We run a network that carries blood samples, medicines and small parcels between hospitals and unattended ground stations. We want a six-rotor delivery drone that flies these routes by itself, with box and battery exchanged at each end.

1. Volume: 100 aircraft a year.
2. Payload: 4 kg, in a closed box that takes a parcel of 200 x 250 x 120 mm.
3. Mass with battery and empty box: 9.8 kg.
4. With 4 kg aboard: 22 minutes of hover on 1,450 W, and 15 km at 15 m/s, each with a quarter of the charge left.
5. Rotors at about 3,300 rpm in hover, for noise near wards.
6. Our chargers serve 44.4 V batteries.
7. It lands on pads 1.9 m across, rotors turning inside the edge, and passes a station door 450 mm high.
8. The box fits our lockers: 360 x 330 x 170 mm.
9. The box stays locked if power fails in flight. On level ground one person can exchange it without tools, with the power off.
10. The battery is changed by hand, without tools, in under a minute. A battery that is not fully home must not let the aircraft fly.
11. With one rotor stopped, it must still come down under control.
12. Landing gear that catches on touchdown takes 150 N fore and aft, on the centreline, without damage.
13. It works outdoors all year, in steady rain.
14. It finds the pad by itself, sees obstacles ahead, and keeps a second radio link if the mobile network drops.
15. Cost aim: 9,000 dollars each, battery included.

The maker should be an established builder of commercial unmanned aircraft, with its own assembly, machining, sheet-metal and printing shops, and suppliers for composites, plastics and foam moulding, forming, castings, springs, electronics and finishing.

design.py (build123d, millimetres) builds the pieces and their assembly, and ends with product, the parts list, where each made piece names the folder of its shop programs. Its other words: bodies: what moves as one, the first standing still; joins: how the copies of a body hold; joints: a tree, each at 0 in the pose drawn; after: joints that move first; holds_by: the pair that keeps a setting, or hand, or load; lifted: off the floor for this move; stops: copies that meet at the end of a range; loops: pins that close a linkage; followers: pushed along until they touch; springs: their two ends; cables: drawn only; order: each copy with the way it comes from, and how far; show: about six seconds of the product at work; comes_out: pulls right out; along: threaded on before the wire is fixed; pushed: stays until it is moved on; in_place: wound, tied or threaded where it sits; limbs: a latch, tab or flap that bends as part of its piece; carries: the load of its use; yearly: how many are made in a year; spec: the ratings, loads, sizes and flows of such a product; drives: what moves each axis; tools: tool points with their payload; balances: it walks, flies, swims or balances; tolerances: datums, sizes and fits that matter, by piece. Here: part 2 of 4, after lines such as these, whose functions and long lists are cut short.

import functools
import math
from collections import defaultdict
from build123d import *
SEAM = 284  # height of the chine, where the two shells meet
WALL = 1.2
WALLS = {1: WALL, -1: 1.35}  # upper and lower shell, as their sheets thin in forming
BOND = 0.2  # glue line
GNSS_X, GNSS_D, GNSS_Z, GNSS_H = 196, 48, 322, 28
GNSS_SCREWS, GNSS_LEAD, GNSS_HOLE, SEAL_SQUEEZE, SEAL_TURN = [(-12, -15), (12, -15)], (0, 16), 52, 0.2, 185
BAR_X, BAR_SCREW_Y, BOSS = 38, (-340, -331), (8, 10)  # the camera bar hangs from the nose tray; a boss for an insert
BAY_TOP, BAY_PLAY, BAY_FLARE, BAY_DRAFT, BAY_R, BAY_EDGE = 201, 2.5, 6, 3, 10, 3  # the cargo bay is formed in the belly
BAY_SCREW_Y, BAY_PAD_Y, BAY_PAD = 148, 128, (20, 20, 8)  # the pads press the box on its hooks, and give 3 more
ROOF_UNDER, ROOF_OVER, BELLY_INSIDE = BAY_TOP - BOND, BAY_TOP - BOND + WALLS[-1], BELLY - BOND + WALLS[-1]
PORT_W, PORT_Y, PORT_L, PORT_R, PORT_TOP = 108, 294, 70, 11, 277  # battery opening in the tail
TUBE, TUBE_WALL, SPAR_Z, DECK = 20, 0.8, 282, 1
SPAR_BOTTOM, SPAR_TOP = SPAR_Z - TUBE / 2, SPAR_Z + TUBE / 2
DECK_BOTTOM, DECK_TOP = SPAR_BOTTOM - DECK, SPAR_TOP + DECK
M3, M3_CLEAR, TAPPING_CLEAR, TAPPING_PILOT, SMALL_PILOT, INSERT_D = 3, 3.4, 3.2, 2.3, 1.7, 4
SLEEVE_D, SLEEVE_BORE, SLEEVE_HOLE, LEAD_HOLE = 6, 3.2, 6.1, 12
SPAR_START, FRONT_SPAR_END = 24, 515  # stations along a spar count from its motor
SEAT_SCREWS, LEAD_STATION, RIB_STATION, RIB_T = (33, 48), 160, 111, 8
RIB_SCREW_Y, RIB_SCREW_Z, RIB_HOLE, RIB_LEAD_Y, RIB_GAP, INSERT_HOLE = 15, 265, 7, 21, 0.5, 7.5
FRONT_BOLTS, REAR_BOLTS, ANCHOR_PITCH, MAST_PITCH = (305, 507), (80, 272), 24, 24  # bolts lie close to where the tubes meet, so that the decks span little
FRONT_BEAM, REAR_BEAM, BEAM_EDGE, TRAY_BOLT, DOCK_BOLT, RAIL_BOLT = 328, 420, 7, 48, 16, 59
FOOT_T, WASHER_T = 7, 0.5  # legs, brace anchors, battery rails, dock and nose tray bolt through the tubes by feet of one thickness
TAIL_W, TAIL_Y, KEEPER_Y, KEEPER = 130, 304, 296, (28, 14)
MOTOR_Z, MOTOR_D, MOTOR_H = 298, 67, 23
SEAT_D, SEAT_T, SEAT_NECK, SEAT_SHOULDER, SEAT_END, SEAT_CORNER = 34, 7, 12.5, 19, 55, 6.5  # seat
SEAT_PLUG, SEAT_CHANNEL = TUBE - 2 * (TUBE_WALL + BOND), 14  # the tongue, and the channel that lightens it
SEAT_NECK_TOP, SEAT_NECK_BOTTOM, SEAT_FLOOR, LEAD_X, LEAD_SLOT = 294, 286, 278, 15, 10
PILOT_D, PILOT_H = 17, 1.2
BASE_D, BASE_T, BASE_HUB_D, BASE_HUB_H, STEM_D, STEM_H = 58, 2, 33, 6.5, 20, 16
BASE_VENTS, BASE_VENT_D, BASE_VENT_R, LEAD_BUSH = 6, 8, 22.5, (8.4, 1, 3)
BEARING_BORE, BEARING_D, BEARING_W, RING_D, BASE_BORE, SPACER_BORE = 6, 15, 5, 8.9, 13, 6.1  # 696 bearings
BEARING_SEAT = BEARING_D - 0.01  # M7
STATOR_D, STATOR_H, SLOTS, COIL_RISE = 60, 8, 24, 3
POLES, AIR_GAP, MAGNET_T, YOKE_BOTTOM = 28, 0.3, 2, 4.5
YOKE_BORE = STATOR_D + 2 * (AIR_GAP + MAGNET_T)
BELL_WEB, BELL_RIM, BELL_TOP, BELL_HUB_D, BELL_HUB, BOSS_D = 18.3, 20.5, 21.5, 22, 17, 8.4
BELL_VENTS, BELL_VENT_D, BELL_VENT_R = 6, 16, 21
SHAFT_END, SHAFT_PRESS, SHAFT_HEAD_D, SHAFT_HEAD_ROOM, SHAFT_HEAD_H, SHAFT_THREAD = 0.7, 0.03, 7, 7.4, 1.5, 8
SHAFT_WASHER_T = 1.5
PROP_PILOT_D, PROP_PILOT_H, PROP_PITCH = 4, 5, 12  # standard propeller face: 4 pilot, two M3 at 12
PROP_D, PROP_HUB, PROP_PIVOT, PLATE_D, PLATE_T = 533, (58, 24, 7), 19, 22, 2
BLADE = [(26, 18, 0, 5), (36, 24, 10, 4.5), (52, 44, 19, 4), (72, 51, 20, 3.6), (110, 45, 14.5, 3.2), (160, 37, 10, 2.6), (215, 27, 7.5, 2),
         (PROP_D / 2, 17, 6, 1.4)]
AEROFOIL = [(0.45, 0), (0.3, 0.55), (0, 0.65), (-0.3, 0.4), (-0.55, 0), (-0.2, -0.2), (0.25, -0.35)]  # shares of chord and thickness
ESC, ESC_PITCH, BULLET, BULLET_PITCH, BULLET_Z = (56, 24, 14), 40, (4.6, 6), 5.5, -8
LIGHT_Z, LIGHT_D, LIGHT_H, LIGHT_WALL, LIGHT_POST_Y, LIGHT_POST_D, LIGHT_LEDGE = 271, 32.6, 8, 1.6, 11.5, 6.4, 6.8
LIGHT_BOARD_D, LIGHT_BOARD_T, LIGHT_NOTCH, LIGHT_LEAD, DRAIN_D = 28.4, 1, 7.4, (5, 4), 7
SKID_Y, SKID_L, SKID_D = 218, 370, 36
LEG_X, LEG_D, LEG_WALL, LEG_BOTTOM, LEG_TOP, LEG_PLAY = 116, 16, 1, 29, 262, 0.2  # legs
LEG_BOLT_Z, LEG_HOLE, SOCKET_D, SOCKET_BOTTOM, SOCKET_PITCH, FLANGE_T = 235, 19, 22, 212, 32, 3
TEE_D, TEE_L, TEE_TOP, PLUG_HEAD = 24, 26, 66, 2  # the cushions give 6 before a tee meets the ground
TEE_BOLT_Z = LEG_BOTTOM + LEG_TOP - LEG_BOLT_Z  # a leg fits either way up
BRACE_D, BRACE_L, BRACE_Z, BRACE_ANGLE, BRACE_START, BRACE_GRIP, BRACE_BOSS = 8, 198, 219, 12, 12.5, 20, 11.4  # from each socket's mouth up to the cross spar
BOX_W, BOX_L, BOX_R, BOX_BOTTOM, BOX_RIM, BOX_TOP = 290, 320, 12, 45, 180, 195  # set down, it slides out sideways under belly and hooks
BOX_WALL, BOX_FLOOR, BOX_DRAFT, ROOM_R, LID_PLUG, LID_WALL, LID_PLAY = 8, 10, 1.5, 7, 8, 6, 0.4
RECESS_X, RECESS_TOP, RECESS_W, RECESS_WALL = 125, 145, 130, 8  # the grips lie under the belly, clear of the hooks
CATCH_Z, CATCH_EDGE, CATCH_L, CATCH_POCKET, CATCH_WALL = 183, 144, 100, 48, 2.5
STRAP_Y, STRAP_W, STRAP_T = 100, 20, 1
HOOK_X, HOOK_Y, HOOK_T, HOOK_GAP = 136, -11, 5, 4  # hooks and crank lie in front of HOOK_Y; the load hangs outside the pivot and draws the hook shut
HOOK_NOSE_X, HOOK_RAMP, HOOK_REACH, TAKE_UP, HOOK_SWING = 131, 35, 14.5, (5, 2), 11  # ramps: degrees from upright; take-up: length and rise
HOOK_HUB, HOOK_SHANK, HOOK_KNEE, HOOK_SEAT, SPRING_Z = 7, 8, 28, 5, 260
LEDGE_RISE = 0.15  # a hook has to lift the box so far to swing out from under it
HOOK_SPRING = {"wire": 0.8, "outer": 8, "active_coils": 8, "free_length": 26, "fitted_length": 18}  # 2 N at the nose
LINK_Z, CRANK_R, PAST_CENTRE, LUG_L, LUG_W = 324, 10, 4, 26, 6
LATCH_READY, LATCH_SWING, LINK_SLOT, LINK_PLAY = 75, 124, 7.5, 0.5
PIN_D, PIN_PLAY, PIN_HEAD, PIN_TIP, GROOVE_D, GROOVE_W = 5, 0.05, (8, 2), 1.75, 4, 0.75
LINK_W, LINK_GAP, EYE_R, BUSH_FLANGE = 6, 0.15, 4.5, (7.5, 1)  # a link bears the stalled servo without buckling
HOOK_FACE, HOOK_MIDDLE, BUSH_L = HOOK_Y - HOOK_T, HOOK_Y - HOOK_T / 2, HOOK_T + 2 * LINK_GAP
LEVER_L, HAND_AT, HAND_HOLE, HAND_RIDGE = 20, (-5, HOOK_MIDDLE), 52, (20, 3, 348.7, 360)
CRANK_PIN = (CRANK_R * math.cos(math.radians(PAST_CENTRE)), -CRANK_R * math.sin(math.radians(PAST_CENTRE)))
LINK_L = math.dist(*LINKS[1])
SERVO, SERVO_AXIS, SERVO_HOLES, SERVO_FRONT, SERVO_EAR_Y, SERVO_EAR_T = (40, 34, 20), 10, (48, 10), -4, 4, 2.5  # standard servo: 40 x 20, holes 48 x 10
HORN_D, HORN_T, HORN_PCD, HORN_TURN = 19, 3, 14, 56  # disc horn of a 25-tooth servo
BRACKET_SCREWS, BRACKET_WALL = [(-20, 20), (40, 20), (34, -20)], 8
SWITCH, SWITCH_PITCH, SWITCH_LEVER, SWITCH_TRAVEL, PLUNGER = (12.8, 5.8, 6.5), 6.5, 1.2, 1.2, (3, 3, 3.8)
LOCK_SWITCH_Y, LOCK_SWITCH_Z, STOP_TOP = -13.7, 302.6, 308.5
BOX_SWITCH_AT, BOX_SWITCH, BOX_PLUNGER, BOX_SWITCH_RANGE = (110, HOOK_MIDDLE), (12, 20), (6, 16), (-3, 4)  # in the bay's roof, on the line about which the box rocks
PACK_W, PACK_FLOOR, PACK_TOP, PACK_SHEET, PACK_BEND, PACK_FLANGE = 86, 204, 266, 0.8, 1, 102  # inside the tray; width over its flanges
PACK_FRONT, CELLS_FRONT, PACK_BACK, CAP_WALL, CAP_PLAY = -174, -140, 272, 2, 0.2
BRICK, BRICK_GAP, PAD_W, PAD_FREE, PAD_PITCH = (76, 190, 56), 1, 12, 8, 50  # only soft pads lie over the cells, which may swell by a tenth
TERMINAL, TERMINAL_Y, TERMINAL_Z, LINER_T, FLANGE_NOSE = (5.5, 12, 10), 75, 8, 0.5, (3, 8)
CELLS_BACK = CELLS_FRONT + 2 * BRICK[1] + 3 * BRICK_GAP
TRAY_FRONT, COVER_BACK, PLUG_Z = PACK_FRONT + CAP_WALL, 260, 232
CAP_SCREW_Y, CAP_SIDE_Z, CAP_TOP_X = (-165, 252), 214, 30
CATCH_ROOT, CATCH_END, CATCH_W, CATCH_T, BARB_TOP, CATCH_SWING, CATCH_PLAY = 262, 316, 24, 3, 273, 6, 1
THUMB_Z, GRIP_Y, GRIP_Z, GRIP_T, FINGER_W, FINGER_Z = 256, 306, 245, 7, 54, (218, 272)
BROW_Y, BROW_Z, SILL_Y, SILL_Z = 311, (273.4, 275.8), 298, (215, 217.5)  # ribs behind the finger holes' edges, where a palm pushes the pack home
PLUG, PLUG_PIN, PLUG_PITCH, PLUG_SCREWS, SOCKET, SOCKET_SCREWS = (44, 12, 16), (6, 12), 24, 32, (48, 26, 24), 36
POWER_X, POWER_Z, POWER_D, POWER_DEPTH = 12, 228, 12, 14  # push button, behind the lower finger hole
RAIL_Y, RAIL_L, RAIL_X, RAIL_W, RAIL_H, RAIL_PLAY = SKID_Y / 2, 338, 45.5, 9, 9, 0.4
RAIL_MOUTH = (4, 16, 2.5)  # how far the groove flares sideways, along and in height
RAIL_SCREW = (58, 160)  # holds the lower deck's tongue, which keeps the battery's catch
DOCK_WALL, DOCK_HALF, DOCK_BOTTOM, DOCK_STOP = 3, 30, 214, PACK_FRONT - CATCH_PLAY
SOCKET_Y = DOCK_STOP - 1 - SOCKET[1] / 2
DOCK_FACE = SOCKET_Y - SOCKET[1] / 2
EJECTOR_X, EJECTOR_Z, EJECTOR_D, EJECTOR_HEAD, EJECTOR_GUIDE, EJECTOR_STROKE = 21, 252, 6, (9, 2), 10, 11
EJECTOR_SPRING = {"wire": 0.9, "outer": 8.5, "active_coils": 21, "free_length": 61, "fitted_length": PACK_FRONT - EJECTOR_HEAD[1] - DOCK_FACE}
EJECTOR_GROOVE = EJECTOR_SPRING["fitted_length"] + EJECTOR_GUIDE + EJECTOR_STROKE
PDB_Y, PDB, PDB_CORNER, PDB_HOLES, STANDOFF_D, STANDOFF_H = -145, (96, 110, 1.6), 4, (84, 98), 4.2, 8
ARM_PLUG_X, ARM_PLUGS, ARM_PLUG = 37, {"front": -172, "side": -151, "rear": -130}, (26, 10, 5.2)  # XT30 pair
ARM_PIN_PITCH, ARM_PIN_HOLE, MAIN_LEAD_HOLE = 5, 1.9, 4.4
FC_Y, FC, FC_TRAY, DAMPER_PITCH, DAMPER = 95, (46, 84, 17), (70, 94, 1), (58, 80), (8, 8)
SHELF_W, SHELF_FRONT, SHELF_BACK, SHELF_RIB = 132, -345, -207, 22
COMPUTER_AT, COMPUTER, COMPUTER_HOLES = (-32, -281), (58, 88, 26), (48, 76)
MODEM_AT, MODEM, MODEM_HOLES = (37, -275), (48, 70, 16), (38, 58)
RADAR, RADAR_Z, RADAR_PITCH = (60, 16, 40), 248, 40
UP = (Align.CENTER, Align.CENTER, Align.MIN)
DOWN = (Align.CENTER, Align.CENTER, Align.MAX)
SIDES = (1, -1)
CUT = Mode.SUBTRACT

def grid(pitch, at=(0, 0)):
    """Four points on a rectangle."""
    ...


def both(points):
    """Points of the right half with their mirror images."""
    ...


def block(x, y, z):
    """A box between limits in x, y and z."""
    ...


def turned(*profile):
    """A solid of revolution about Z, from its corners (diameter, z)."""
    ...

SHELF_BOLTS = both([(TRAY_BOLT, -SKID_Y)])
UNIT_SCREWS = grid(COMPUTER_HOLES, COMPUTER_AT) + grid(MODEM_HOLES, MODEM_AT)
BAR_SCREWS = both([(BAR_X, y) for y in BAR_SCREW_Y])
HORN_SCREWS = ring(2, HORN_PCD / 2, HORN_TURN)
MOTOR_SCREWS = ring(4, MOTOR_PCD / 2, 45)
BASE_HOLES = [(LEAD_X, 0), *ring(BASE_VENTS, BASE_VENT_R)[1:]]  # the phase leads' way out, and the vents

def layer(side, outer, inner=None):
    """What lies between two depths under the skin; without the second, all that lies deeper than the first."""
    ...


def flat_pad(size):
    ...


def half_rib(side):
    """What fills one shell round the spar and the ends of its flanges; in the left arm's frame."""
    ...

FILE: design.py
def make_arm_rib():
    """Bonded into the lower shell; it ends short of the saddle, so that the two clamp the decks' flanges on the spar."""
    with BuildPart() as rib:
        add(half_rib(-1))
        split(bisect_by=Plane.XY.offset(SEAM - RIB_GAP), keep=Keep.BOTTOM)
        with Locations([(RIB_STATION, s * RIB_SCREW_Y, RIB_SCREW_Z) for s in SIDES]):
            Box(RIB_T + 2, RIB_HOLE, TUBE, align=DOWN, mode=CUT)
            Hole(M3_CLEAR / 2)
        with Locations([(RIB_STATION, s * RIB_LEAD_Y, SEAM) for s in SIDES]):  # ways for the light's lead
            Box(RIB_T + 2, 3, 5, align=DOWN, mode=CUT)
    return rib.part


def make_arm_saddle():
    """Bonded into the upper shell; two screws draw it down on the rib."""
    with BuildPart() as saddle:
        add(half_rib(1))
        with Locations([(RIB_STATION, s * RIB_SCREW_Y, SEAM) for s in SIDES]):
            Cylinder(INSERT_D / 2, INSERT_HOLE, align=UP, mode=CUT)
    return saddle.part


def seat_outline():
    with BuildSketch() as outline:
        Circle(SEAT_D / 2)
        Rectangle(SEAT_END, SEAT_PLUG, align=(Align.MIN, Align.CENTER))
        fillet([v for v in outline.vertices() if 0 < v.X < SEAT_D / 2], SEAT_CORNER)
        chamfer(outline.vertices().group_by(Axis.X)[-1], 1)
    return outline.sketch


def make_motor_seat():
    """A round pad on a tongue that is bonded into the spar; z = 0 under the motor. The phase leads run down its slot into the spar."""
    floor, across = SPAR_BOTTOM + TUBE_WALL - MOTOR_Z, (-SEAT_D, SEAT_D)
    with BuildPart() as seat:
        extrude(Pos(0, 0, floor) * seat_outline(), SEAT_NECK_TOP - MOTOR_Z - floor, dir=(0, 0, 1))
        add(block((SPAR_START, SEAT_END), across, (floor + SEAT_PLUG, 0)), mode=CUT)  # the step stops on the spar's end
        add(block((-SEAT_D, SEAT_SHOULDER), across, (floor, SEAT_NECK_BOTTOM - MOTOR_Z)), mode=CUT)
        add(block((-SEAT_D, SEAT_NECK), across, (floor, -SEAT_T)), mode=CUT)
        for side in SIDES:
            add(block((0, SPAR_START), (side * SEAT_PLUG / 2, side * SEAT_D), (floor, -SEAT_T)), mode=CUT)
        Cylinder(SEAT_D / 2, SEAT_T, align=DOWN)
        with BuildSketch(Plane.XY.offset(SEAT_FLOOR - MOTOR_Z)):
            SlotCenterPoint((SEAT_END, 0), (LEAD_X, 0), LEAD_SLOT)
            SlotCenterPoint((SEAT_END, 0), (SPAR_START + SEAT_CHANNEL / 2, 0), SEAT_CHANNEL)
        extrude(amount=TUBE, mode=CUT)
        Hole(PILOT_D / 2, SEAT_T)
        with Locations(MOTOR_SCREWS):
            Hole(M3_CLEAR / 2, SEAT_T)
        with Locations((0, LIGHT_POST_Y), (0, -LIGHT_POST_Y), *[(s, 0) for s in SEAT_SCREWS]):
            Hole(M3 / 2)
    return seat.part


def make_gnss_mast():
    high = GNSS_Z - DECK_TOP
    with BuildPart() as mast:
        with BuildSketch():
            SlotCenterToCenter(MAST_PITCH, 11)
        extrude(amount=high)
        with Locations((0, 0, high)):
            Cylinder(GNSS_D / 2 - 1, FLANGE_T, align=DOWN)
            with Locations(GNSS_SCREWS):
                Hole(M3_CLEAR / 2)
            with Locations(GNSS_LEAD):
                Hole(4)
        with Locations(both([(MAST_PITCH / 2, 0)])):
            Cylinder(INSERT_D / 2, 10, align=UP, mode=CUT)
        Box(12, 6, high, align=UP, mode=CUT)
    return mast.part


def make_nose_tray():
    """A ribbed shelf for computer and modem, with an apron for the radar and a foot on each side of the battery dock; z = 0 under the lower deck."""
    half, neck = SHELF_W / 2, 2 * -SKID_Y - SHELF_BACK - 1
    with BuildPart() as tray:
        add(block((-half, half), (SHELF_FRONT, neck), (-FLANGE_T, 0)))
        add(block((-RADAR[0] / 2, RADAR[0] / 2), (SHELF_FRONT, SHELF_FRONT + FLANGE_T), (RADAR_Z - 8 - DECK_BOTTOM, 0)))
        for x, end in ((-half, SHELF_BACK), (3, neck), (half - 2, SHELF_BACK)):
            with BuildSketch(Plane.YZ.offset(x)):
                Polygon((SHELF_FRONT, 0), (SHELF_FRONT, -SHELF_RIB / 2), (-SKID_Y - TUBE, -SHELF_RIB), (end, -SHELF_RIB), (end, 0), align=None)
            extrude(amount=2, dir=(1, 0, 0))
        add(block((-half, half), (neck - 2, neck), (-SHELF_RIB, 0)))
        for side in SIDES:
            add(block((side * (TRAY_BOLT - 8), side * half), (neck, SHELF_BACK), (-FOOT_T, 0)))
        with Locations(UNIT_SCREWS):
            Cylinder(3.5, 8, align=DOWN)
            Hole(TAPPING_PILOT / 2)
        with BuildSketch():
            for at, (w, l, _) in ((COMPUTER_AT, COMPUTER), (MODEM_AT, MODEM)):
                with Locations(at):
                    RectangleRounded(w - 20, l - 22, 6)
            with Locations(SHELF_BOLTS + BAR_SCREWS):
                Circle(M3_CLEAR / 2)
        extrude(amount=-FOOT_T, mode=CUT)
        with Locations(Plane.XZ.offset(-SHELF_FRONT)):
            with Locations(both([(RADAR_PITCH / 2, RADAR_Z - DECK_BOTTOM)])):
                Hole(M3_CLEAR / 2, FLANGE_T)
    return tray.part


def make_controller_tray():
    with BuildPart() as tray:
        with BuildSketch():
            RectangleRounded(*FC_TRAY[:2], 6)
            RectangleRounded(FC[0] - 20, FC[1] - 24, 6, mode=CUT)
            with Locations(grid(DAMPER_PITCH)):
                Circle(M3_CLEAR / 2, mode=CUT)
        extrude(amount=FC_TRAY[2])
    return tray.part


def make_distribution_board():
    with BuildPart() as board:
        with BuildSketch():
            RectangleRounded(*PDB[:2], PDB_CORNER)
            with Locations(grid(PDB_HOLES)):
                Circle(TAPPING_CLEAR / 2, mode=CUT)
            with Locations(both([(PLUG_PITCH / 2, SOCKET_Y - PDB_Y)])):
                Circle(MAIN_LEAD_HOLE / 2, mode=CUT)
            with Locations(both([(ARM_PLUG_X, y - PDB_Y + s * ARM_PIN_PITCH / 2) for y in ARM_PLUGS.values() for s in SIDES])):
                Circle(ARM_PIN_HOLE / 2, mode=CUT)
        extrude(amount=PDB[2])
    return board.part


# ================================================================ Rotor drive; z = 0 under the motor
def make_motor_base():
    pilot, stem = PILOT_D - PIN_PLAY, STEM_D - PIN_PLAY
    with BuildPart() as base:
        add(turned(
            (BEARING_SEAT + 0.6, -PILOT_H), (pilot - 0.6, -PILOT_H), (pilot, 0.3 - PILOT_H), (pilot, 0), (BASE_D, 0), (BASE_D, BASE_T),
            (BASE_HUB_D, BASE_T), (BASE_HUB_D, BASE_HUB_H), (stem, BASE_HUB_H), (stem, STEM_H - 0.5), (stem - 1, STEM_H),
            (BEARING_SEAT + 0.6, STEM_H), (BEARING_SEAT, STEM_H - 0.3), (BEARING_SEAT, STEM_H - BEARING_W), (BASE_BORE, STEM_H - BEARING_W),
            (BASE_BORE, BEARING_W), (BEARING_SEAT, BEARING_W), (BEARING_SEAT, 0.3 - PILOT_H)))
        with BuildSketch():
            with Locations(BASE_HOLES):
                Circle(BASE_VENT_D / 2)
            with Locations(MOTOR_SCREWS):
                Circle(M3 / 2)
        extrude(amount=BASE_HUB_H, mode=CUT)
    return base.part


def make_bell():
    spigot, bore = YOKE_BORE - PIN_PLAY, BEARING_BORE
    with BuildPart() as bell:
        add(turned(
            (bore, STEM_H), (BOSS_D, STEM_H), (BOSS_D, BELL_HUB), (BELL_HUB_D, BELL_HUB), (BELL_HUB_D, BELL_WEB), (spigot - 0.6, BELL_WEB),
            (spigot, BELL_WEB + 0.3), (spigot, BELL_RIM), (MOTOR_D, BELL_RIM), (MOTOR_D, BELL_TOP - 0.4), (MOTOR_D - 0.8, BELL_TOP),
            (BELL_HUB_D + 3, BELL_TOP), (BELL_HUB_D, MOTOR_H), (SHAFT_HEAD_ROOM, MOTOR_H), (SHAFT_HEAD_ROOM, MOTOR_H - SHAFT_HEAD_H),
            (bore + 0.6, MOTOR_H - SHAFT_HEAD_H), (bore, MOTOR_H - SHAFT_HEAD_H - 0.3)))
        with Locations((0, 0, MOTOR_H)):
            with PolarLocations(BELL_VENT_R, BELL_VENTS, 30):
                Hole(BELL_VENT_D / 2)
            with PolarLocations(PROP_PITCH / 2, 2):
                Hole(M3 / 2)
    return bell.part


def make_motor_shaft():
    """Pressed into the bell from above, so that its head carries the thrust."""
    d, seat, pilot, neck, top = BEARING_BORE, BEARING_BORE + SHAFT_PRESS, PROP_PILOT_D - PIN_PLAY, MOTOR_H - SHAFT_HEAD_H, MOTOR_H + PROP_PILOT_H
    return turned(
        (0, SHAFT_END + SHAFT_THREAD), (M3, SHAFT_END + SHAFT_THREAD), (M3, SHAFT_END), (d - 0.6, SHAFT_END), (d, SHAFT_END + 0.3), (d, STEM_H),
        (seat, STEM_H + 0.05),
        (seat, neck), (SHAFT_HEAD_D, neck), (SHAFT_HEAD_D, MOTOR_H - 0.2), (pilot, MOTOR_H - 0.2), (pilot, top - 0.4), (pilot - 0.8, top), (0, top))


def make_shaft_washer():
    """Covers most of the inner ring's face, and is too thick to dish."""
    return round_tube(BOSS_D, (BOSS_D - SLEEVE_BORE) / 2, SHAFT_WASHER_T)


def make_bearing_spacer():
    long = STEM_H - 2 * BEARING_W
    return turned((SPACER_BORE, 0), (BOSS_D, 0), (BOSS_D, long), (SPACER_BORE, long))


def make_propeller_plate():
    with BuildPart() as plate:
        with BuildSketch():
            Circle(PLATE_D / 2)
            with PolarLocations(PROP_PITCH / 2, 2):
                Circle(M3_CLEAR / 2, mode=CUT)
        extrude(amount=PLATE_T)
    return plate.part


def make_stator():
    """Laminated core with a coil on each tooth."""
    with BuildPart() as stator:
        with BuildSketch(Plane.XY.offset(BASE_HUB_H)):
            Circle(STATOR_D / 2)
            Circle(STATOR_D / 2 - 1.5, mode=CUT)
            with PolarLocations(STATOR_D / 2, SLOTS, 180 / SLOTS):
                Rectangle(5, 1.6, mode=CUT)
            with PolarLocations(STATOR_D / 2 - 7, SLOTS):
                Rectangle(12, 2.8)
            Circle(BASE_HUB_D / 2 + 1.5)
            Circle(STEM_D / 2, mode=CUT)
        extrude(amount=STATOR_H)
        with BuildSketch(Plane.XY.offset(BASE_HUB_H - COIL_RISE)):
            with PolarLocations(0, SLOTS):
                Polygon((19, -2.1), (28, -3.1), (28, 3.1), (19, 2.1), align=None)
        extrude(amount=STATOR_H + 2 * COIL_RISE)
    return stator.part


def make_magnet_ring():
    with BuildPart() as rotor:
        add(turned((YOKE_BORE, YOKE_BOTTOM), (MOTOR_D, YOKE_BOTTOM), (MOTOR_D, BELL_RIM), (YOKE_BORE, BELL_RIM)))
        with BuildSketch(Plane.XY.offset(BASE_HUB_H - 0.5)):
            with PolarLocations(STATOR_D / 2 + AIR_GAP, POLES):
                Rectangle(MAGNET_T + 0.3, 5.4, align=(Align.MIN, Align.CENTER))
        extrude(amount=STATOR_H + 1)
    return rotor.part


def make_inner_ring():
    return turned((BEARING_BORE, 0), (RING_D, 0), (RING_D, BEARING_W), (BEARING_BORE, BEARING_W))


def make_outer_ring():
    bore = RING_D + 0.2
    return turned((bore, 0), (BEARING_D - 0.6, 0), (BEARING_D, 0.3), (BEARING_D, BEARING_W - 0.3), (BEARING_D - 0.6, BEARING_W), (bore, BEARING_W))


def make_propeller(hand):
    """Two tapered blades in their clamp. Hand 1 lifts when it turns anticlockwise seen from above."""
    # The folding blades are drawn open, in one with the clamp
    long, wide, high = PROP_HUB
    with BuildPart() as blade:
        for radius, chord, pitch, thick in BLADE:
            with BuildSketch(Plane((radius, 0, high / 2), (0, 1, 0), (1, 0, 0))):
                with BuildLine():
                    section = [Vector(hand * u * chord, v * thick).rotate(Axis.Z, hand * pitch) for u, v in AEROFOIL]
                    Spline(*section[:5])
                    Spline(*section[4:], section[0])
                make_face()
        loft(ruled=True)
    with BuildPart() as propeller:
        with BuildSketch():
            SlotOverall(long, wide)
        extrude(amount=high)
        with PolarLocations(0, 2):
            add(blade.part)
        with Locations((0, 0, high)):
            with PolarLocations(PROP_PIVOT, 2):
                Cylinder(3.5, 2.5, align=UP)
            Hole(PROP_PILOT_D / 2)
            with PolarLocations(PROP_PITCH / 2, 2):
                Hole(M3_CLEAR / 2)
    return propeller.part


def make_speed_controller():
    """Potted on its heat spreader, which lies against the spar's lower flange at z = 0."""
    with BuildPart() as esc:
        Box(*ESC, align=DOWN)
        chamfer(esc.edges().filter_by(Axis.X).group_by(Axis.Z)[0], 1.5)
        with Locations([(x, 0, -ESC[2]) for x in range(-20, 21, 5)]):
            Box(2, ESC[1], 5, mode=CUT)
        with Locations(both([(ESC_PITCH / 2, 0)])):
            Hole(M3 / 2, 7)
        with Locations([Plane((-ESC[0] / 2, s * BULLET_PITCH, BULLET_Z), z_dir=(-1, 0, 0)) for s in (1, 0, -1)]):  # the motor's leads plug in here
            Cylinder(BULLET[0] / 2, BULLET[1], align=UP)
    return esc.part


def drain():
    """Lets out the rain that runs through the motor; too wide to hold water up to the board."""
    return turned((0, 0), (DRAIN_D + 0.1, 0), (DRAIN_D, LIGHT_WALL), (0, LIGHT_WALL))


def make_light_cover():
    """A clear cup that closes the arm's tip; two posts reach up to the motor seat."""
    top = MOTOR_Z - SEAT_T - LIGHT_Z
    with BuildPart() as cover:
        Cone(LIGHT_D / 2 - 0.2, LIGHT_D / 2, LIGHT_H, align=UP)
        fillet(cover.edges().sort_by(Axis.Z)[0], 1.5)
        with Locations((0, 0, LIGHT_WALL)):
            Cone(LIGHT_D / 2 - LIGHT_WALL - 0.2, LIGHT_D / 2 - LIGHT_WALL, LIGHT_H - LIGHT_WALL, align=UP, mode=CUT)
        fillet(cover.faces().filter_by(Plane.XY).sort_by(Axis.Z)[1].edges(), LIGHT_WALL / 2)
        with BuildSketch():  # ledges for the board
            for start in (-35, 0, 35):
                with PolarLocations(LIGHT_D / 2 - 3.2, 2, start):
                    Rectangle(4.6, 1.3)
        extrude(amount=LIGHT_LEDGE, taper=1)
        with BuildSketch():  # webs from the posts to the wall
            with PolarLocations(LIGHT_POST_Y + 2.4, 2, 90):
                Rectangle(2.4, 3.8)
        extrude(amount=LIGHT_H, taper=1)
        with PolarLocations(LIGHT_POST_Y, 2, 90):
            Cone(LIGHT_POST_D / 2, LIGHT_POST_D / 2 - 0.25, top, align=UP)
            add(turned((0, 0), (M3_CLEAR + 0.2, 0), (M3_CLEAR, LIGHT_H), (M3_CLEAR + 0.3, top), (0, top)), mode=CUT)
        add(drain(), mode=CUT)
    return cover.part


def light_board_outline():
    with BuildSketch() as outline:
        Circle(LIGHT_BOARD_D / 2)
        with PolarLocations(LIGHT_POST_Y + 3, 2, 90):
            SlotCenterToCenter(6, LIGHT_NOTCH, mode=CUT)
    return outline.sketch


def make_light_board():
    with BuildPart() as board:
        extrude(light_board_outline(), LIGHT_BOARD_T)
    return board.part


# ================================================================ Legs
def round_tube(d, wall, long):
    return turned((d - 2 * wall, 0), (d, 0), (d, long), (d - 2 * wall, long))


def make_leg():
    with BuildPart() as leg:
        add(round_tube(LEG_D, LEG_WALL, LEG_TOP - LEG_BOTTOM))
        with Locations([Plane((0, 0, z - LEG_BOTTOM), z_dir=(1, 0, 0)) for z in (LEG_BOLT_Z, TEE_BOLT_Z)]):
            Hole(M3_CLEAR / 2)
    return leg.part


def make_skid():
    return round_tube(LEG_D, LEG_WALL, SKID_L - 2 * PLUG_HEAD)


def make_skid_cushion():
    return round_tube(SKID_D, (SKID_D - LEG_D) / 2, 2 * LEG_X - TEE_L)


def make_skid_foot():
    return round_tube(SKID_D, (SKID_D - LEG_D) / 2, SKID_L / 2 - PLUG_HEAD - LEG_X - TEE_L / 2)


def make_skid_plug():
    bore = LEG_D - 2 * LEG_WALL
    return turned((0, 0), (LEG_D + 4, 0), (LEG_D + 2, PLUG_HEAD), (0, PLUG_HEAD)) + turned((bore - 4, 0), (bore - 4, -12), (bore - 1, -12), (bore + 0.6, -10),
                                            (bore + 0.6, 0))


def make_skid_tee():
    """Origin on the skid's axis, which lies along x."""
    high, bore = TEE_TOP - SKID_D / 2, (LEG_D + LEG_PLAY) / 2
    with BuildPart() as tee:
        Cylinder(TEE_D / 2, TEE_L, rotation=(0, 90, 0))
        Cone(SOCKET_D / 2 + 0.5, SOCKET_D / 2 - 0.5, high, align=UP)
        with Locations(Plane((0, 0, TEE_BOLT_Z - SKID_D / 2), z_dir=(1, 0, 0))):
            Cylinder(4.5, SOCKET_D + 1)
            Hole(M3_CLEAR / 2)
        Cylinder(bore, TEE_L, rotation=(0, 90, 0), mode=CUT)
        with Locations((0, 0, high)):
            CounterSinkHole(bore, bore + 0.6, TEE_TOP - LEG_BOTTOM, 90)
    return tee.part


def make_leg_brace():
    return round_tube(BRACE_D, LEG_WALL, BRACE_L)


def brace_place():
    """From a leg socket's frame to where its brace's axis leaves the leg's, z along the brace."""
    return Pos(0, 0, BRACE_Z - DECK_BOTTOM) * Rot(BRACE_ANGLE - 90, 0, 0)


def brace_room():
    """The brace with its glue line, and a way out for air and powder at each end."""
    d, start, end = BRACE_D + LEG_PLAY, BRACE_START - BOND, BRACE_START + BRACE_L + BOND
    return turned((0, 0), (4, 0), (4, start), (d, start), (d, end), (4, end), (4, end + start + 1), (0, end + start + 1))


def make_leg_socket():
    """Bolted under a beam at z = 0; toward +y it has a sleeve for the brace, and under that a post for the bay's roof."""
    deep, post, roof = DECK_BOTTOM - SOCKET_BOTTOM, SKID_Y - BAY_SCREW_Y, ROOF_OVER - DECK_BOTTOM
    sleeve, over_post = post + BOSS[0], BRACE_Z - DECK_BOTTOM + post * math.tan(math.radians(BRACE_ANGLE))
    with BuildPart() as socket:
        with BuildSketch():
            RectangleRounded(SOCKET_PITCH + 12, SOCKET_D, 4)
        extrude(amount=-FOOT_T)
        Cylinder(SOCKET_D / 2 - 0.2, deep, align=DOWN)
        for y in (-8, 6):
            with BuildSketch(Plane.XZ.offset(-y)):
                Polygon((-20, -FOOT_T), (20, -FOOT_T), (0, -39), align=None)
            extrude(amount=2, dir=(0, 1, 0))
        with Locations(brace_place()):
            add(turned((0, 0), (BRACE_BOSS, 0), (BRACE_BOSS, sleeve), (BRACE_D + 1.2, sleeve), (BRACE_D - 1, sleeve - 1), (0, sleeve - 1)))
        with BuildSketch(Plane.YZ):
            Polygon((10, 7 - deep), (post, roof + 2), (post, over_post), align=None)
        extrude(amount=1, both=True)
        with Locations((0, post, roof)):
            Cylinder(BOSS[0] / 2, over_post - roof, align=UP)
            Cylinder(INSERT_D / 2, INSERT_HOLE, align=UP, mode=CUT)
        with Locations(brace_place()):
            add(brace_room(), mode=CUT)
        with Locations(Plane((0, 0, LEG_BOLT_Z - DECK_BOTTOM), z_dir=(1, 0, 0))):
            Cylinder(4.5, SOCKET_D + 1)
            Hole(M3_CLEAR / 2)
        with Locations(Plane((0, 0, -deep), z_dir=(0, 0, -1))):
            CounterSinkHole((LEG_D + LEG_PLAY) / 2, LEG_D / 2 + 0.7, LEG_TOP - SOCKET_BOTTOM, 90)
        with Locations(both([(SOCKET_PITCH / 2, 0)])):
            Hole(M3_CLEAR / 2, FOOT_T)
    return socket.part


def make_brace_anchor():
    """Bolted under the cross spar at z = 0, x outward. It takes two braces, and has the hook's stop and spring seat on both faces, to fit either side."""
    stop, seat = HOOK_X - HOOK_HUB - LEG_X, HOOK_X + HOOK_SEAT + HOOK_SPRING["fitted_length"] - LEG_X
    foot, spring, wide, mouth = ANCHOR_PITCH / 2 + 6, SPRING_Z - DECK_BOTTOM, 2 - HOOK_FACE, BRACE_START + BRACE_L - BRACE_GRIP
    braces = [Rot(0, 0, turn) * Pos(0, -SKID_Y) * brace_place() for turn in (0, 180)]
    with BuildPart() as anchor:
        add(block((-foot, foot), (-TUBE / 2, TUBE / 2), (-FOOT_T, 0)))
        with Locations([place * Pos(0, 0, mouth) for place in braces]):
            add(turned((0, 1), (BRACE_D - 1, 1), (BRACE_D + 1.2, 0), (BRACE_BOSS, 0), (BRACE_BOSS, BRACE_GRIP + 6), (0, BRACE_GRIP + 6)))
        Box(BRACE_BOSS + 1, TUBE, 2 * FOOT_T, align=DOWN)
        add(block((foot, seat), (-TUBE / 2, TUBE / 2), (-2, 0)))
        add(block((seat, seat + FLANGE_T), (-wide, wide), (spring - 5, 0)))
        with BuildSketch(Plane.XZ):
            Polygon((foot, 0), (foot, -FOOT_T), (seat, spring - 5), (seat, 0), align=None)
        extrude(amount=1.5, both=True)
        for side in SIDES:
            add(block((3, stop), (side * 7, side * wide), (SPAR_Z - HOOK_KNEE - DECK_BOTTOM, 0)))
            with Locations(Plane((seat, side * HOOK_MIDDLE, spring), z_dir=(-1, 0, 0))):
                Cone(3, 2.4, 3, align=UP)
        with Locations(braces):
            add(brace_room(), mode=CUT)
        with Locations(both([(ANCHOR_PITCH / 2, 0)])):
            Hole(M3_CLEAR / 2, FOOT_T)
    return anchor.part


# ================================================================ Cargo box and latch
def drafted(width, length, corner, top, bottom, lean):
    """A rounded block whose sides lean in by so many degrees from top to bottom."""
    inset = abs(top - bottom) * math.tan(math.radians(lean))
    with BuildPart() as body:
        for z, less in ((top, 0), (bottom, inset)):
            with BuildSketch(Plane.XY.offset(z)):
                RectangleRounded(width - 2 * less, length - 2 * less, corner)
        loft()
    return body.part


def box_room(inset, top, bottom, lean):
    """The inside of the box, which bulges in behind each grip, less an inset all round."""
    with BuildPart() as room:
        for z, less in ((top, inset), (bottom, inset + abs(top - bottom) * math.tan(math.radians(lean)))):
            with BuildSketch(Plane.XY.offset(z)) as section:
                Rectangle(BOX_W - 2 * (BOX_WALL + less), BOX_L - 2 * (BOX_WALL + less))
                with Locations(both([(BOX_W / 2, 0)])):
                    Rectangle(BOX_W - 2 * (RECESS_X - RECESS_WALL - less), RECESS_W + 2 * (RECESS_WALL + less), mode=CUT)
                fillet(section.vertices(), ROOM_R)
        loft()
    return room.part


def side_cut(wide, start, end, taper, play=0):
    """A drafted cut into the box's right side, as deep as the grip."""
    with BuildPart() as cut:
        with BuildSketch(Plane.XY.offset(start)):
            with Locations((BOX_W / 2, 0)):
                RectangleRounded(BOX_W - 2 * (RECESS_X - play), wide + 2 * play, 4)
        extrude(amount=end - start, taper=taper)
    return cut.part


def catch_seat():
    return side_cut(CATCH_POCKET + 2 * CATCH_WALL, RECESS_TOP, BOX_TOP, BOX_DRAFT)

def band(wide, proud=0):
    """A band round box and lid, let in by a strap's thickness."""
    half = [(BOX_W / 2 - abs(BOX_RIM - z) * math.tan(math.radians(BOX_DRAFT)), z) for z in (BOX_BOTTOM, BOX_RIM, BOX_TOP)]
    with BuildSketch() as bed:
        Polygon(*half, *[(-x, z) for x, z in half[::-1]], align=None)
        offset(amount=-STRAP_T)
        fillet([v for v in bed.vertices() if abs(v.Y - BOX_RIM) > 1], 3)
    with BuildPart() as loop:
        with BuildSketch(Plane.XZ):
            add(Face(bed.face().outer_wire().offset_2d(STRAP_T + proud, Kind.INTERSECTION)))
            add(bed.sketch, mode=CUT)
        extrude(amount=wide / 2, both=True)
    return loop.part


def make_box_strap():
    """Its lap is left out"""
    return band(STRAP_W)


def make_cargo_box():
    with BuildPart() as box:
        add(drafted(BOX_W, BOX_L, BOX_R, BOX_RIM, BOX_BOTTOM, BOX_DRAFT))
        with PolarLocations(0, 2):
            add(side_cut(RECESS_W, RECESS_TOP, BOX_BOTTOM, -BOX_DRAFT, BOND), mode=CUT)  # a grip, open at the bottom
            add(catch_seat(), mode=CUT)
        with Locations([(0, s * STRAP_Y) for s in SIDES]):
            add(band(STRAP_W + 2, 3), mode=CUT)
        add(box_room(0, BOX_RIM, BOX_BOTTOM + BOX_FLOOR, BOX_DRAFT), mode=CUT)
    return box.part


def make_box_lid():
    with BuildPart() as lid:
        add(drafted(BOX_W, BOX_L, BOX_R, BOX_RIM, BOX_TOP, BOX_DRAFT))
        add(box_room(LID_PLAY / 2, BOX_RIM, BOX_RIM - LID_PLUG, 2 * BOX_DRAFT))
        add(box_room(LID_WALL, BOX_RIM - LID_PLUG, BOX_TOP - LID_WALL, 2 * BOX_DRAFT), mode=CUT)
        with PolarLocations(0, 2):  # notches for the catches' heads
            add(side_cut(CATCH_POCKET + 2 * CATCH_WALL, BOX_RIM, BOX_TOP, -2 * BOX_DRAFT, 1), mode=CUT)
        with Locations([(0, s * STRAP_Y) for s in SIDES]):
            add(band(STRAP_W + 2, 3), mode=CUT)
    return lid.part


def make_box_catch():
    """A hard pocket in the box's right side. The hook rides over its head and drops in; its wings carry the foam by the grip's roof."""
    out, low, top, brow = BOX_W, RECESS_TOP - 2, BOX_TOP - 0.5, CATCH_Z + 2
    with BuildPart() as catch:
        add(catch_seat())
        add(block((RECESS_X, out), (-CATCH_L / 2, CATCH_L / 2), (low, RECESS_TOP)))
        with BuildSketch(Plane.XZ):
            Polygon((CATCH_EDGE, low), (out, low), (out, BOX_TOP), (0, BOX_TOP), (0, top), (CATCH_EDGE - (top - brow) * math.tan(math.radians(HOOK_RAMP)), top),
                    (CATCH_EDGE, brow), align=None)
        extrude(amount=CATCH_L, both=True, mode=CUT)
        with BuildSketch(Plane.XZ):  # its floor keeps fingers from the hook
            Polygon((RECESS_X + CATCH_WALL, RECESS_TOP), (CATCH_EDGE, RECESS_TOP), (CATCH_EDGE, CATCH_Z + 1.2), (CATCH_EDGE - 3, CATCH_Z),
                    (RECESS_X + CATCH_WALL, CATCH_Z), align=None)
        extrude(amount=CATCH_POCKET / 2, both=True, mode=CUT)
    return catch.part


def make_hook():
    """Drawn flat about its pivot, x outward. The nose has a ramp below, to click in, and one above, to lift a low box; a tang holds the spring."""
    lever, ledge, nose, tang = LINK_Z - SPAR_Z, CATCH_Z - LEDGE_RISE - SPAR_Z, HOOK_NOSE_X - HOOK_X, SPRING_Z - SPAR_Z
    face, elbow, point_z = BOX_W / 2 + HOOK_GAP - HOOK_X, BAY_TOP + 4 - SPAR_Z, ledge - TAKE_UP[1] - 1
    heel, slot = point_z - HOOK_REACH / math.tan(math.radians(HOOK_RAMP)), LINK_SLOT + LINK_PLAY
    with BuildPart() as hook:
        with BuildSketch() as outline:
            Polygon((-EYE_R, lever), (-HOOK_HUB, 0), (-HOOK_HUB, -HOOK_KNEE), (face, elbow), (face, ledge), (nose + TAKE_UP[0], ledge), (nose, point_z + 1),
                    (nose, point_z), (nose + HOOK_REACH, heel), (face + HOOK_SHANK, heel), (face + HOOK_SHANK, elbow + 2), (HOOK_SEAT, -HOOK_KNEE),
                    (HOOK_SEAT, tang + 6), (HOOK_HUB, 0), (EYE_R, lever), align=None)
            fillet([v for v in outline.vertices() if v.Y < -HOOK_KNEE - 1 and v.X > 1], 1)
            with Locations((HOOK_SEAT, tang)):
                RectangleRounded(8, 3.4, 1)
            with Locations((slot / 2, lever)):
                SlotCenterToCenter(slot, 2 * EYE_R + 3)
                SlotCenterToCenter(slot, PIN_D + 0.2, mode=CUT)
            Circle(PIN_D / 2, mode=CUT)
        extrude(amount=HOOK_T)
    return hook.part


def make_crank():
    """Drawn flat about the servo's axis, as it stands locked: two link pins, a lug that meets the stop, and a lever for a finger."""
    pins = [(side * CRANK_PIN[0], side * CRANK_PIN[1]) for side in SIDES]
    with BuildPart() as crank:
        with BuildSketch() as outline:
            Circle(HORN_PCD / 2 + 4)
            SlotCenterToCenter(2 * CRANK_R, 2 * EYE_R, rotation=-PAST_CENTRE)
            with Locations((0, -LUG_L / 2)):
                RectangleRounded(LUG_W, LUG_L, 1.5)
            with Locations((0, LEVER_L / 2)):
                RectangleRounded(LUG_W, LEVER_L, 1.5)
            with Locations(pins):
                Circle(M3 / 2, mode=CUT)
            with Locations(HORN_SCREWS):
                Circle(M3_CLEAR / 2, mode=CUT)
        extrude(amount=HOOK_T)
    return crank.part


def make_link():
    """Its eye runs on the crank's bush; its far end carries the bush for the hook's slot."""
    with BuildPart() as link:
        with BuildSketch():
            Rectangle(LINK_L, LINK_W, align=(Align.MIN, Align.CENTER))
            for x, d in ((0, PIN_D), (LINK_L, M3)):
                with Locations((x, 0)):
                    Circle(EYE_R)
                    Circle(d / 2, mode=CUT)
        extrude(amount=HOOK_T)
    return link.part


def make_link_bush():
    d, (flange, thick) = PIN_D - PIN_PLAY, BUSH_FLANGE
    return turned((SLEEVE_BORE, 0), (d - 0.6, 0), (d, 0.3), (d, BUSH_L), (flange, BUSH_L), (flange, BUSH_L + thick), (SLEEVE_BORE, BUSH_L + thick))


def pin_groove():
    """Where the clip sits under a hook pin's head: behind hook, washer and spar, with end play."""
    return TUBE / 2 - HOOK_FACE + 0.2


def clipped_pin(size, head_size, reach):
    """A headed pin with a clip's groove so far under its head."""
    d, (head, thick), groove = size - PIN_PLAY, head_size, -reach
    end = groove - GROOVE_W - PIN_TIP
    return turned((0, thick), (head - 0.8, thick), (head, thick - 0.4), (head, 0), (d, 0), (d, groove), (GROOVE_D, groove), (GROOVE_D, groove - GROOVE_W),
                  (d, groove - GROOVE_W), (d, end + 0.5), (d - 1, end), (0, end))


def make_hook_pin():
    return clipped_pin(PIN_D, PIN_HEAD, pin_groove())


def servo_screws():
    return grid(SERVO_HOLES, (SERVO[0] / 2 - SERVO_AXIS, LINK_Z))


def lock_switch_place():
    return Pos(-LUG_W / 2 - SWITCH_LEVER, LOCK_SWITCH_Y - SWITCH[1] / 2, LOCK_SWITCH_Z) * Rot(0, 90, 0)


def switch_screws(place):
    """The faces on which a switch's two screws bear, z out of the work."""
    return [place * Pos(s * SWITCH_PITCH / 2, -SWITCH[1] / 2, 2 - SWITCH[2]) * Rot(90, 0, 0) for s in SIDES]


def make_servo_bracket():
    wall = SERVO_EAR_Y + SERVO_EAR_T
    middle = SERVO[0] / 2 - SERVO_AXIS
    with BuildPart() as bracket:
        with BuildSketch(Plane.XY.offset(DECK_TOP)):
            with Locations((middle, 0)):
                RectangleRounded(70, 50, 5)
            with Locations((middle + 5, -4)):
                RectangleRounded(28, 14, 4, mode=CUT)
        extrude(amount=FLANGE_T)
        add(block((middle - 29, middle + 29), (wall, wall + BRACKET_WALL), (DECK_TOP, LINK_Z + 13)))
        add(block((-LUG_W / 2 - 9, -LUG_W / 2), (LOCK_SWITCH_Y, wall), (DECK_TOP, STOP_TOP)))  # the crank's stop, which also carries the lock switch
        with Locations([(x, y, DECK_TOP) for x, y in BRACKET_SCREWS]):
            Cylinder(4, 11, align=UP)
            Cylinder(TAPPING_PILOT / 2, 11, align=UP, mode=CUT)
        with BuildSketch(Plane.XZ.offset(-wall)):
            with Locations((middle, LINK_Z)):
                Rectangle(SERVO[0] + 0.6, SERVO[2] + 0.6)
            with Locations((middle + 4, DECK_TOP + 10)):
                SlotOverall(30, 9)
            with Locations(servo_screws()):
                Circle(TAPPING_PILOT / 2)
        extrude(amount=-BRACKET_WALL, mode=CUT)
        with Locations(switch_screws(lock_switch_place())):
            Cylinder(SMALL_PILOT / 2, 15, align=DOWN, mode=CUT)
    return bracket.part


def make_servo():
    """The case, where it sits; its output faces forward."""
    middle = SERVO[0] / 2 - SERVO_AXIS
    with BuildPart() as case:
        with BuildSketch(Plane.XZ.offset(-SERVO_FRONT)):
            with Locations((middle, LINK_Z)):
                RectangleRounded(SERVO[0], SERVO[2], 1.5)
        extrude(amount=-SERVO[1])
        with BuildSketch(Plane.XZ.offset(-SERVO_EAR_Y)):
            with Locations((middle, LINK_Z)):
                RectangleRounded(SERVO_HOLES[0] + 7, SERVO[2] - 1, 1.5)
            with Locations(servo_screws()):
                Circle(TAPPING_CLEAR / 2, mode=CUT)
        extrude(amount=-SERVO_EAR_T)
        with Locations(Plane((0, SERVO_FRONT, LINK_Z), z_dir=(0, -1, 0))):
            Cylinder(6.5, 1.5, align=UP)
            Cylinder(3, 16, mode=CUT)
    return case.part


def make_servo_output():
    """Splined shaft with its disc horn, whose face lies at z = 0."""
    with BuildPart() as output:
        Cylinder(HORN_D / 2, HORN_T, align=DOWN)
        Cylinder(4.5, HORN_T + 2.3, align=DOWN)
        Cylinder(2.95, SERVO_FRONT - HOOK_Y + 7.8, align=DOWN)
        with Locations(HORN_SCREWS):
            Hole(M3 / 2)
    return output.part


def make_switch():
    """Subminiature switch; the top of its case lies at z = 0."""
    with BuildPart() as switch:
        Box(*SWITCH, align=DOWN)
        Box(PLUNGER[0] + 0.1, PLUNGER[1] + 0.1, PLUNGER[2] - SWITCH_LEVER + 0.6, align=DOWN, mode=CUT)
        with Locations(switch_screws(Location())):
            Hole(1.15)
    return switch.part


def make_switch_plunger():
    with BuildPart() as plunger:
        with Locations((0, 0, SWITCH_LEVER)):
            Box(*PLUNGER, align=DOWN)
    return plunger.part


def make_box_switch():
    """Snaps into the bay's roof, which lies from z = 0 up."""
    (d, high), bore, wall = BOX_SWITCH, BOX_PLUNGER[0] + 0.1, WALLS[-1]
    floor = BOX_TOP + BOX_PLUNGER[1] - BOX_SWITCH_RANGE[0] - ROOF_UNDER
    return turned((bore, -1), (d + 3, -1), (d + 3, 0), (d, 0), (d, wall), (d + 1, wall), (d, wall + 3), (d, high), (0, high), (0, floor), (bore, floor))


def make_box_plunger():
    d, high = BOX_PLUNGER
    return turned((0, 0), (d - 1, 0), (d, 0.5), (d, high), (0, high))


# ================================================================ Battery
def cap_side_screws():
    return [Location(Plane((side * (PACK_W / 2 + PACK_SHEET), y, CAP_SIDE_Z), z_dir=(side, 0, 0))) for y in CAP_SCREW_Y for side in SIDES]


def cap_top_screws():
    return [Pos(side * CAP_TOP_X, y, PACK_TOP + PACK_SHEET) for y in CAP_SCREW_Y for side in SIDES]


def flange_noses():
    """What is cut from the front corners of flanges and cover, so that they find the rails."""
    x, (wide, long) = PACK_FLANGE / 2, FLANGE_NOSE
    with BuildSketch() as corners:
        Polygon((x - wide, TRAY_FRONT), (x, TRAY_FRONT), (x, TRAY_FRONT + long), align=None)
        mirror(about=Plane.YZ)
    return corners.sketch


def make_battery_tray():
    """A hat section; its flanges run in the rails."""
    t, x, flange = PACK_SHEET, PACK_W / 2, PACK_FLANGE / 2
    with BuildPart() as tray:
        with BuildSketch(Plane.XZ.offset(-TRAY_FRONT)) as section:
            half = [(x + t, PACK_FLOOR - t), (x + t, PACK_TOP - t), (flange, PACK_TOP - t), (flange, PACK_TOP), (x, PACK_TOP), (x, PACK_FLOOR)]
            Polygon(*half, *[(-u, v) for u, v in half[::-1]], align=None)
            for corners, radius in (((half[1], half[5]), PACK_BEND), ((half[0], half[4]), PACK_BEND + t)):
                fillet([v for v in section.vertices() if any(math.dist((abs(v.X), v.Y), c) < 0.01 for c in corners)], radius)
        extrude(amount=TRAY_FRONT - PACK_BACK)
        extrude(flange_noses(), PACK_TOP, dir=(0, 0, 1), mode=CUT)
        with Locations(cap_side_screws()):
            Hole(TAPPING_CLEAR / 2, 2)
    return tray.part


def make_battery_cover():
    with BuildPart() as cover:
        with BuildSketch():
            with Locations((0, (TRAY_FRONT + COVER_BACK) / 2)):
                RectangleRounded(PACK_FLANGE, COVER_BACK - TRAY_FRONT, 2)
            add(flange_noses(), mode=CUT)
            with Locations(both([(CAP_TOP_X, y) for y in CAP_SCREW_Y])):
                SlotOverall(TAPPING_CLEAR + 1, TAPPING_CLEAR, rotation=90, mode=CUT)  # the plastic grows more than the tray when warm
        extrude(amount=PACK_SHEET)
    return cover.part


def make_battery_liner():
    """Insulates the tray's wall beside the terminals and leads; drawn flat."""
    return flat_pad((PACK_TOP - PACK_FLOOR - 4 * PACK_BEND, 2 * BRICK[1], LINER_T))


def cap_body(closed, opening, screws):
    """A cup that fits in the end of the tray and opens toward the cells, with bosses for its four screws."""
    x, way = PACK_W / 2 - CAP_PLAY, math.copysign(1, opening - closed)
    with BuildPart() as cup:
        add(block((-x, x), (closed, opening), (PACK_FLOOR, PACK_TOP)))
        chamfer(cup.edges().filter_by(Axis.Y).group_by(Axis.Z)[0], PACK_BEND)
        add(block((CAP_WALL - x, x - CAP_WALL), (closed + way * CAP_WALL, opening), (PACK_FLOOR + CAP_WALL, PACK_TOP - CAP_WALL)), mode=CUT)
        for place in cap_side_screws()[screws] + cap_top_screws()[screws]:
            with Locations(place * Pos(0, 0, -PACK_SHEET - 1)):
                Cylinder(3.5, 9, align=DOWN)
            with Locations(place):
                Cylinder(TAPPING_PILOT / 2, 10.2, align=DOWN, mode=CUT)
    return cup.part


def make_battery_front_cap():
    with BuildPart() as cap:
        add(cap_body(PACK_FRONT, CELLS_FRONT, slice(0, 2)))
        with BuildSketch(Plane.XZ.offset(-PACK_FRONT)):
            with Locations((0, PLUG_Z)):
                Rectangle(PLUG[0] + 0.5, PLUG[2] + 0.5)
                with Locations([(0, s * PLUG_SCREWS / 2) for s in SIDES]):
                    Circle(M3_CLEAR / 2)
        extrude(amount=-CAP_WALL, mode=CUT)
    return cap.part


def make_battery_tail_cap():
    """Closes the tray and the tail. The thumb presses the catch down on a grip bar, which saves it from overbending; the fingers pull on that bar."""
    x, wide, under, slot = PACK_W / 2 - CAP_PLAY, PORT_W / 2 - 1.5, PACK_TOP - CATCH_T, CATCH_W / 2 + 1
    tail, floor, barb = (PORT_Y + 1.5, PORT_Y + 60), THUMB_Z - CATCH_T - 1, KEEPER_Y
    with BuildPart() as cap:
        add(cap_body(PACK_BACK, CELLS_BACK, slice(2, 4)))
        for side in SIDES:  # cheeks
            cheek = (side * (x - CAP_WALL), side * x)
            add((block(cheek, (PACK_BACK, tail[1]), (PACK_FLOOR + 4, PACK_TOP)) + block(cheek, (GRIP_Y, tail[1]), (PACK_TOP, BROW_Z[1] - 0.5))) & layer(-1, WALL))
        with BuildPart():
            with BuildSketch():
                with Locations((0, sum(tail) / 2)):
                    RectangleRounded(2 * wide, tail[1] - tail[0], PORT_R - 1)
            extrude(amount=PORT_TOP - 1)
            add(layer(-1, 0, CAP_WALL), mode=Mode.INTERSECT)
            with BuildSketch(Plane.XZ.offset(-PORT_Y)):
                for low, high in ((FINGER_Z[0], GRIP_Z - GRIP_T - 0.5), (GRIP_Z + 0.5, FINGER_Z[1])):
                    with Locations((0, (low + high) / 2)):
                        RectangleRounded(FINGER_W, high - low, 6)
            extrude(amount=-60, mode=CUT)
        for front, heights in ((GRIP_Y, (GRIP_Z - GRIP_T, GRIP_Z)), (BROW_Y, BROW_Z), (SILL_Y, SILL_Z)):
            add(block((1 - x, x - 1), (front, tail[1]), heights) & layer(-1, WALL / 2))
        add(block((-slot - CAP_WALL, slot + CAP_WALL), (CATCH_ROOT - 8, PACK_BACK), (floor - CAP_WALL, PACK_TOP)))  # a closed pocket round the catch's root
        add(block((-slot, slot), (CATCH_ROOT, PACK_BACK), (floor, PACK_TOP)), mode=CUT)
        with BuildSketch(Plane.YZ):  # the barb's face lies square to a line from the catch's root
            Polygon((CATCH_ROOT, under), (barb + 1, under), (barb + 3, THUMB_Z - CATCH_T), (CATCH_END, THUMB_Z - CATCH_T), (CATCH_END, THUMB_Z + 1),
                    (CATCH_END - 2, THUMB_Z + 1), (CATCH_END - 3, THUMB_Z), (barb + 5.5, THUMB_Z), (barb + 3.5, PACK_TOP), (barb + 1, PACK_TOP),
                    (barb - 0.4, BARB_TOP), (barb - 2.4, BARB_TOP), (barb - 16, PACK_TOP), (CATCH_ROOT, PACK_TOP), align=None)
        extrude(amount=CATCH_W / 2, both=True)
        with Locations(Plane((POWER_X, PACK_BACK, POWER_Z), z_dir=(0, 1, 0))):
            Hole((POWER_D + BOND) / 2, CAP_WALL)
    return cap.part


def make_power_button():
    """Snaps into the tail cap's wall, whose face lies at z = 0."""
    d = POWER_D
    return turned((0, -POWER_DEPTH), (d, -POWER_DEPTH), (d, -CAP_WALL - 3), (d + 1, -CAP_WALL), (d, -CAP_WALL), (d, 0), (d + 3, 0), (d + 3, 1.5), (d - 2, 1.5),
                  (d - 5, 3.5), (0, 3.5))


def make_cell_brick():
    """Six pouch cells, stacked flat in shrink film, with a shrouded terminal block at each end of one side."""
    with BuildPart() as brick:
        Box(*BRICK, align=UP)
        chamfer(brick.edges().filter_by(Axis.Y), 2)
        with Locations([((BRICK[0] + TERMINAL[0]) / 2, s * TERMINAL_Y, TERMINAL_Z) for s in SIDES]):
            Box(*TERMINAL)
    return brick.part


def make_cell_pad():
    """Soft foam, drawn at its free thickness: the cover squeezes it by a quarter."""
    return flat_pad((PAD_W, 2 * BRICK[1], PAD_FREE))


def make_battery_plug():
    """Blind-mate plug, screwed against the inside of the front cap's wall at y = 0."""
    with BuildPart() as plug:
        add(block((-PLUG[0] / 2, PLUG[0] / 2), (-CAP_WALL - 0.5, 0), (-PLUG[2] / 2, PLUG[2] / 2)))
        add(block((-PLUG[0] / 2 - 3, PLUG[0] / 2 + 3), (0, PLUG[1] - 4), (-PLUG_SCREWS / 2 - 4, PLUG_SCREWS / 2 + 4)))
        with Locations(Plane.XZ):
            with Locations([(0, s * PLUG_SCREWS / 2) for s in SIDES]):
                Hole(M3 / 2, 7)
        with Locations(Plane.XZ.offset(CAP_WALL + 0.5)):
            with Locations(both([(PLUG_PITCH / 2, 0)])):
                add(turned((0, 0), (PLUG_PIN[0], 0), (PLUG_PIN[0], PLUG_PIN[1] - 1.5), (PLUG_PIN[0] - 3, PLUG_PIN[1]), (0, PLUG_PIN[1])))
            Box(10, 6, 8, align=UP)  # pre-charge and signal contacts
    return plug.part


def make_battery_socket():
    with BuildPart() as socket:
        Box(*SOCKET)
        with Locations(Plane((0, SOCKET[1] / 2, 0), x_dir=(1, 0, 0), z_dir=(0, 1, 0))):
            with Locations(both([(PLUG_PITCH / 2, 0)])):
                CounterSinkHole(PLUG_PIN[0] / 2 + 0.03, PLUG_PIN[0] / 2 + 1, PLUG_PIN[1] + 1, 90)
            Box(10.4, 6.4, 9, align=DOWN, mode=CUT)
        with Locations(Plane.XZ.offset(SOCKET[1] / 2)):
            with Locations(both([(SOCKET_SCREWS / 2, 0)])):
                Hole(M3 / 2, 7)
    return socket.part


def make_battery_rail():
    """The right rail, bolted through cross spar and rear beam; z = 0 under the deck. Turned end for end it is the left one."""
    floor, roof = PACK_TOP - PACK_SHEET - DECK_BOTTOM, PACK_TOP + PACK_SHEET + 2 * RAIL_PLAY - DECK_BOTTOM
    end, groove, (wider, mouth, higher) = RAIL_L / 2, PACK_FLANGE / 2 + RAIL_PLAY, RAIL_MOUTH
    with BuildPart() as rail:
        with BuildSketch():  # its ends splay out
            half = [(RAIL_X + RAIL_W, end - mouth), (RAIL_X + RAIL_W + wider, end), (RAIL_X + wider, end), (RAIL_X, end - mouth)]
            Polygon(*half, *[(x, -y) for x, y in half[::-1]], align=None)
        extrude(amount=-RAIL_H)
        with Locations([(RAIL_BOLT, s * RAIL_Y) for s in SIDES]):
            Box(12, TUBE, FOOT_T, align=DOWN)
            Hole(M3_CLEAR / 2)
        with Locations([(RAIL_SCREW[0], s * RAIL_SCREW[1]) for s in SIDES]):
            Cylinder(4, RAIL_H + 1.5, align=DOWN)
            Hole(TAPPING_PILOT / 2)
        for y, flare in ((-end, 1), (mouth - end, 0), (end - mouth, 0), (end, 1)):  # the groove, a funnel at both ends
            with BuildSketch(Plane.XZ.offset(y)):
                with Locations((0, (floor + roof) / 2)):
                    Rectangle(2 * (groove + flare * wider), roof - floor + 2 * flare * higher)
        loft(ruled=True, mode=CUT)
    return rail.part


def make_battery_dock():
    """Bolted under the front beam; carries the socket and the ejector pins, and its cheeks are the pack's hard stop."""
    back, toe, low = DOCK_FACE, -SKID_Y - TUBE / 2, DOCK_BOTTOM
    with BuildPart() as dock:
        add(block((-DOCK_HALF, DOCK_HALF), (toe, back), (DECK_BOTTOM - FOOT_T, DECK_BOTTOM)))
        add(block((-DOCK_HALF, DOCK_HALF), (back - DOCK_WALL, back), (low, DECK_BOTTOM)))
        for x in (-DOCK_HALF, DOCK_HALF - DOCK_WALL):
            with BuildSketch(Plane.YZ.offset(x)):
                Polygon((toe, DECK_BOTTOM), (toe, DECK_BOTTOM - FOOT_T), (back - DOCK_WALL, low), (DOCK_STOP, low), (DOCK_STOP, DECK_BOTTOM), align=None)
            extrude(amount=DOCK_WALL, dir=(1, 0, 0))
        with Locations(both([(DOCK_BOLT, -SKID_Y, DECK_BOTTOM)])):
            Hole(M3_CLEAR / 2, FOOT_T)
        with Locations(Plane.XZ.offset(-back)):
            with Locations(both([(SOCKET_SCREWS / 2, PLUG_Z)])):
                Hole(M3_CLEAR / 2, DOCK_WALL)
            with Locations(both([(EJECTOR_X, EJECTOR_Z)])):
                Cylinder(EJECTOR_D / 2 + 2, EJECTOR_GUIDE, align=UP)
                Hole(EJECTOR_D / 2 + 0.2, EJECTOR_GUIDE)
    return dock.part


def make_ejector_pin():
    return clipped_pin(EJECTOR_D, EJECTOR_HEAD, EJECTOR_GROOVE)


def coil_spring(sizes):
    """A plain tube of the fitted length"""
    return round_tube(sizes["outer"], sizes["wire"], sizes["fitted_length"])


def make_ejector_spring():
    return coil_spring(EJECTOR_SPRING)


def make_hook_spring():
    return coil_spring(HOOK_SPRING)


# ================================================================ Bought units
def cased(size, holes=()):
    """A cased unit standing on z = 0, with M3 threads in its underside."""
    with BuildPart() as unit:
        with BuildSketch():
            RectangleRounded(*size[:2], 3)
        extrude(amount=size[2])
        chamfer(unit.edges().group_by(Axis.Z)[-1], 1)
        for at in holes:
            with Locations(at):
                Cylinder(M3 / 2, 5, align=UP, mode=CUT)
    return unit.part


def flanged(size, pitch):
    """A cased unit whose corners are cut down to its base plate, so that it is screwed on from above."""
    with BuildPart() as unit:
        add(cased(size))
        with Locations([(x, y, FLANGE_T) for x, y in grid(pitch)]):
            Hole(TAPPING_CLEAR / 2)
        with Locations([(x, y, FLANGE_T) for x, y in grid(size)]):
            Box(size[0] - pitch[0] + 8, size[1] - pitch[1] + 8, size[2], align=UP, mode=CUT)
    return unit.part
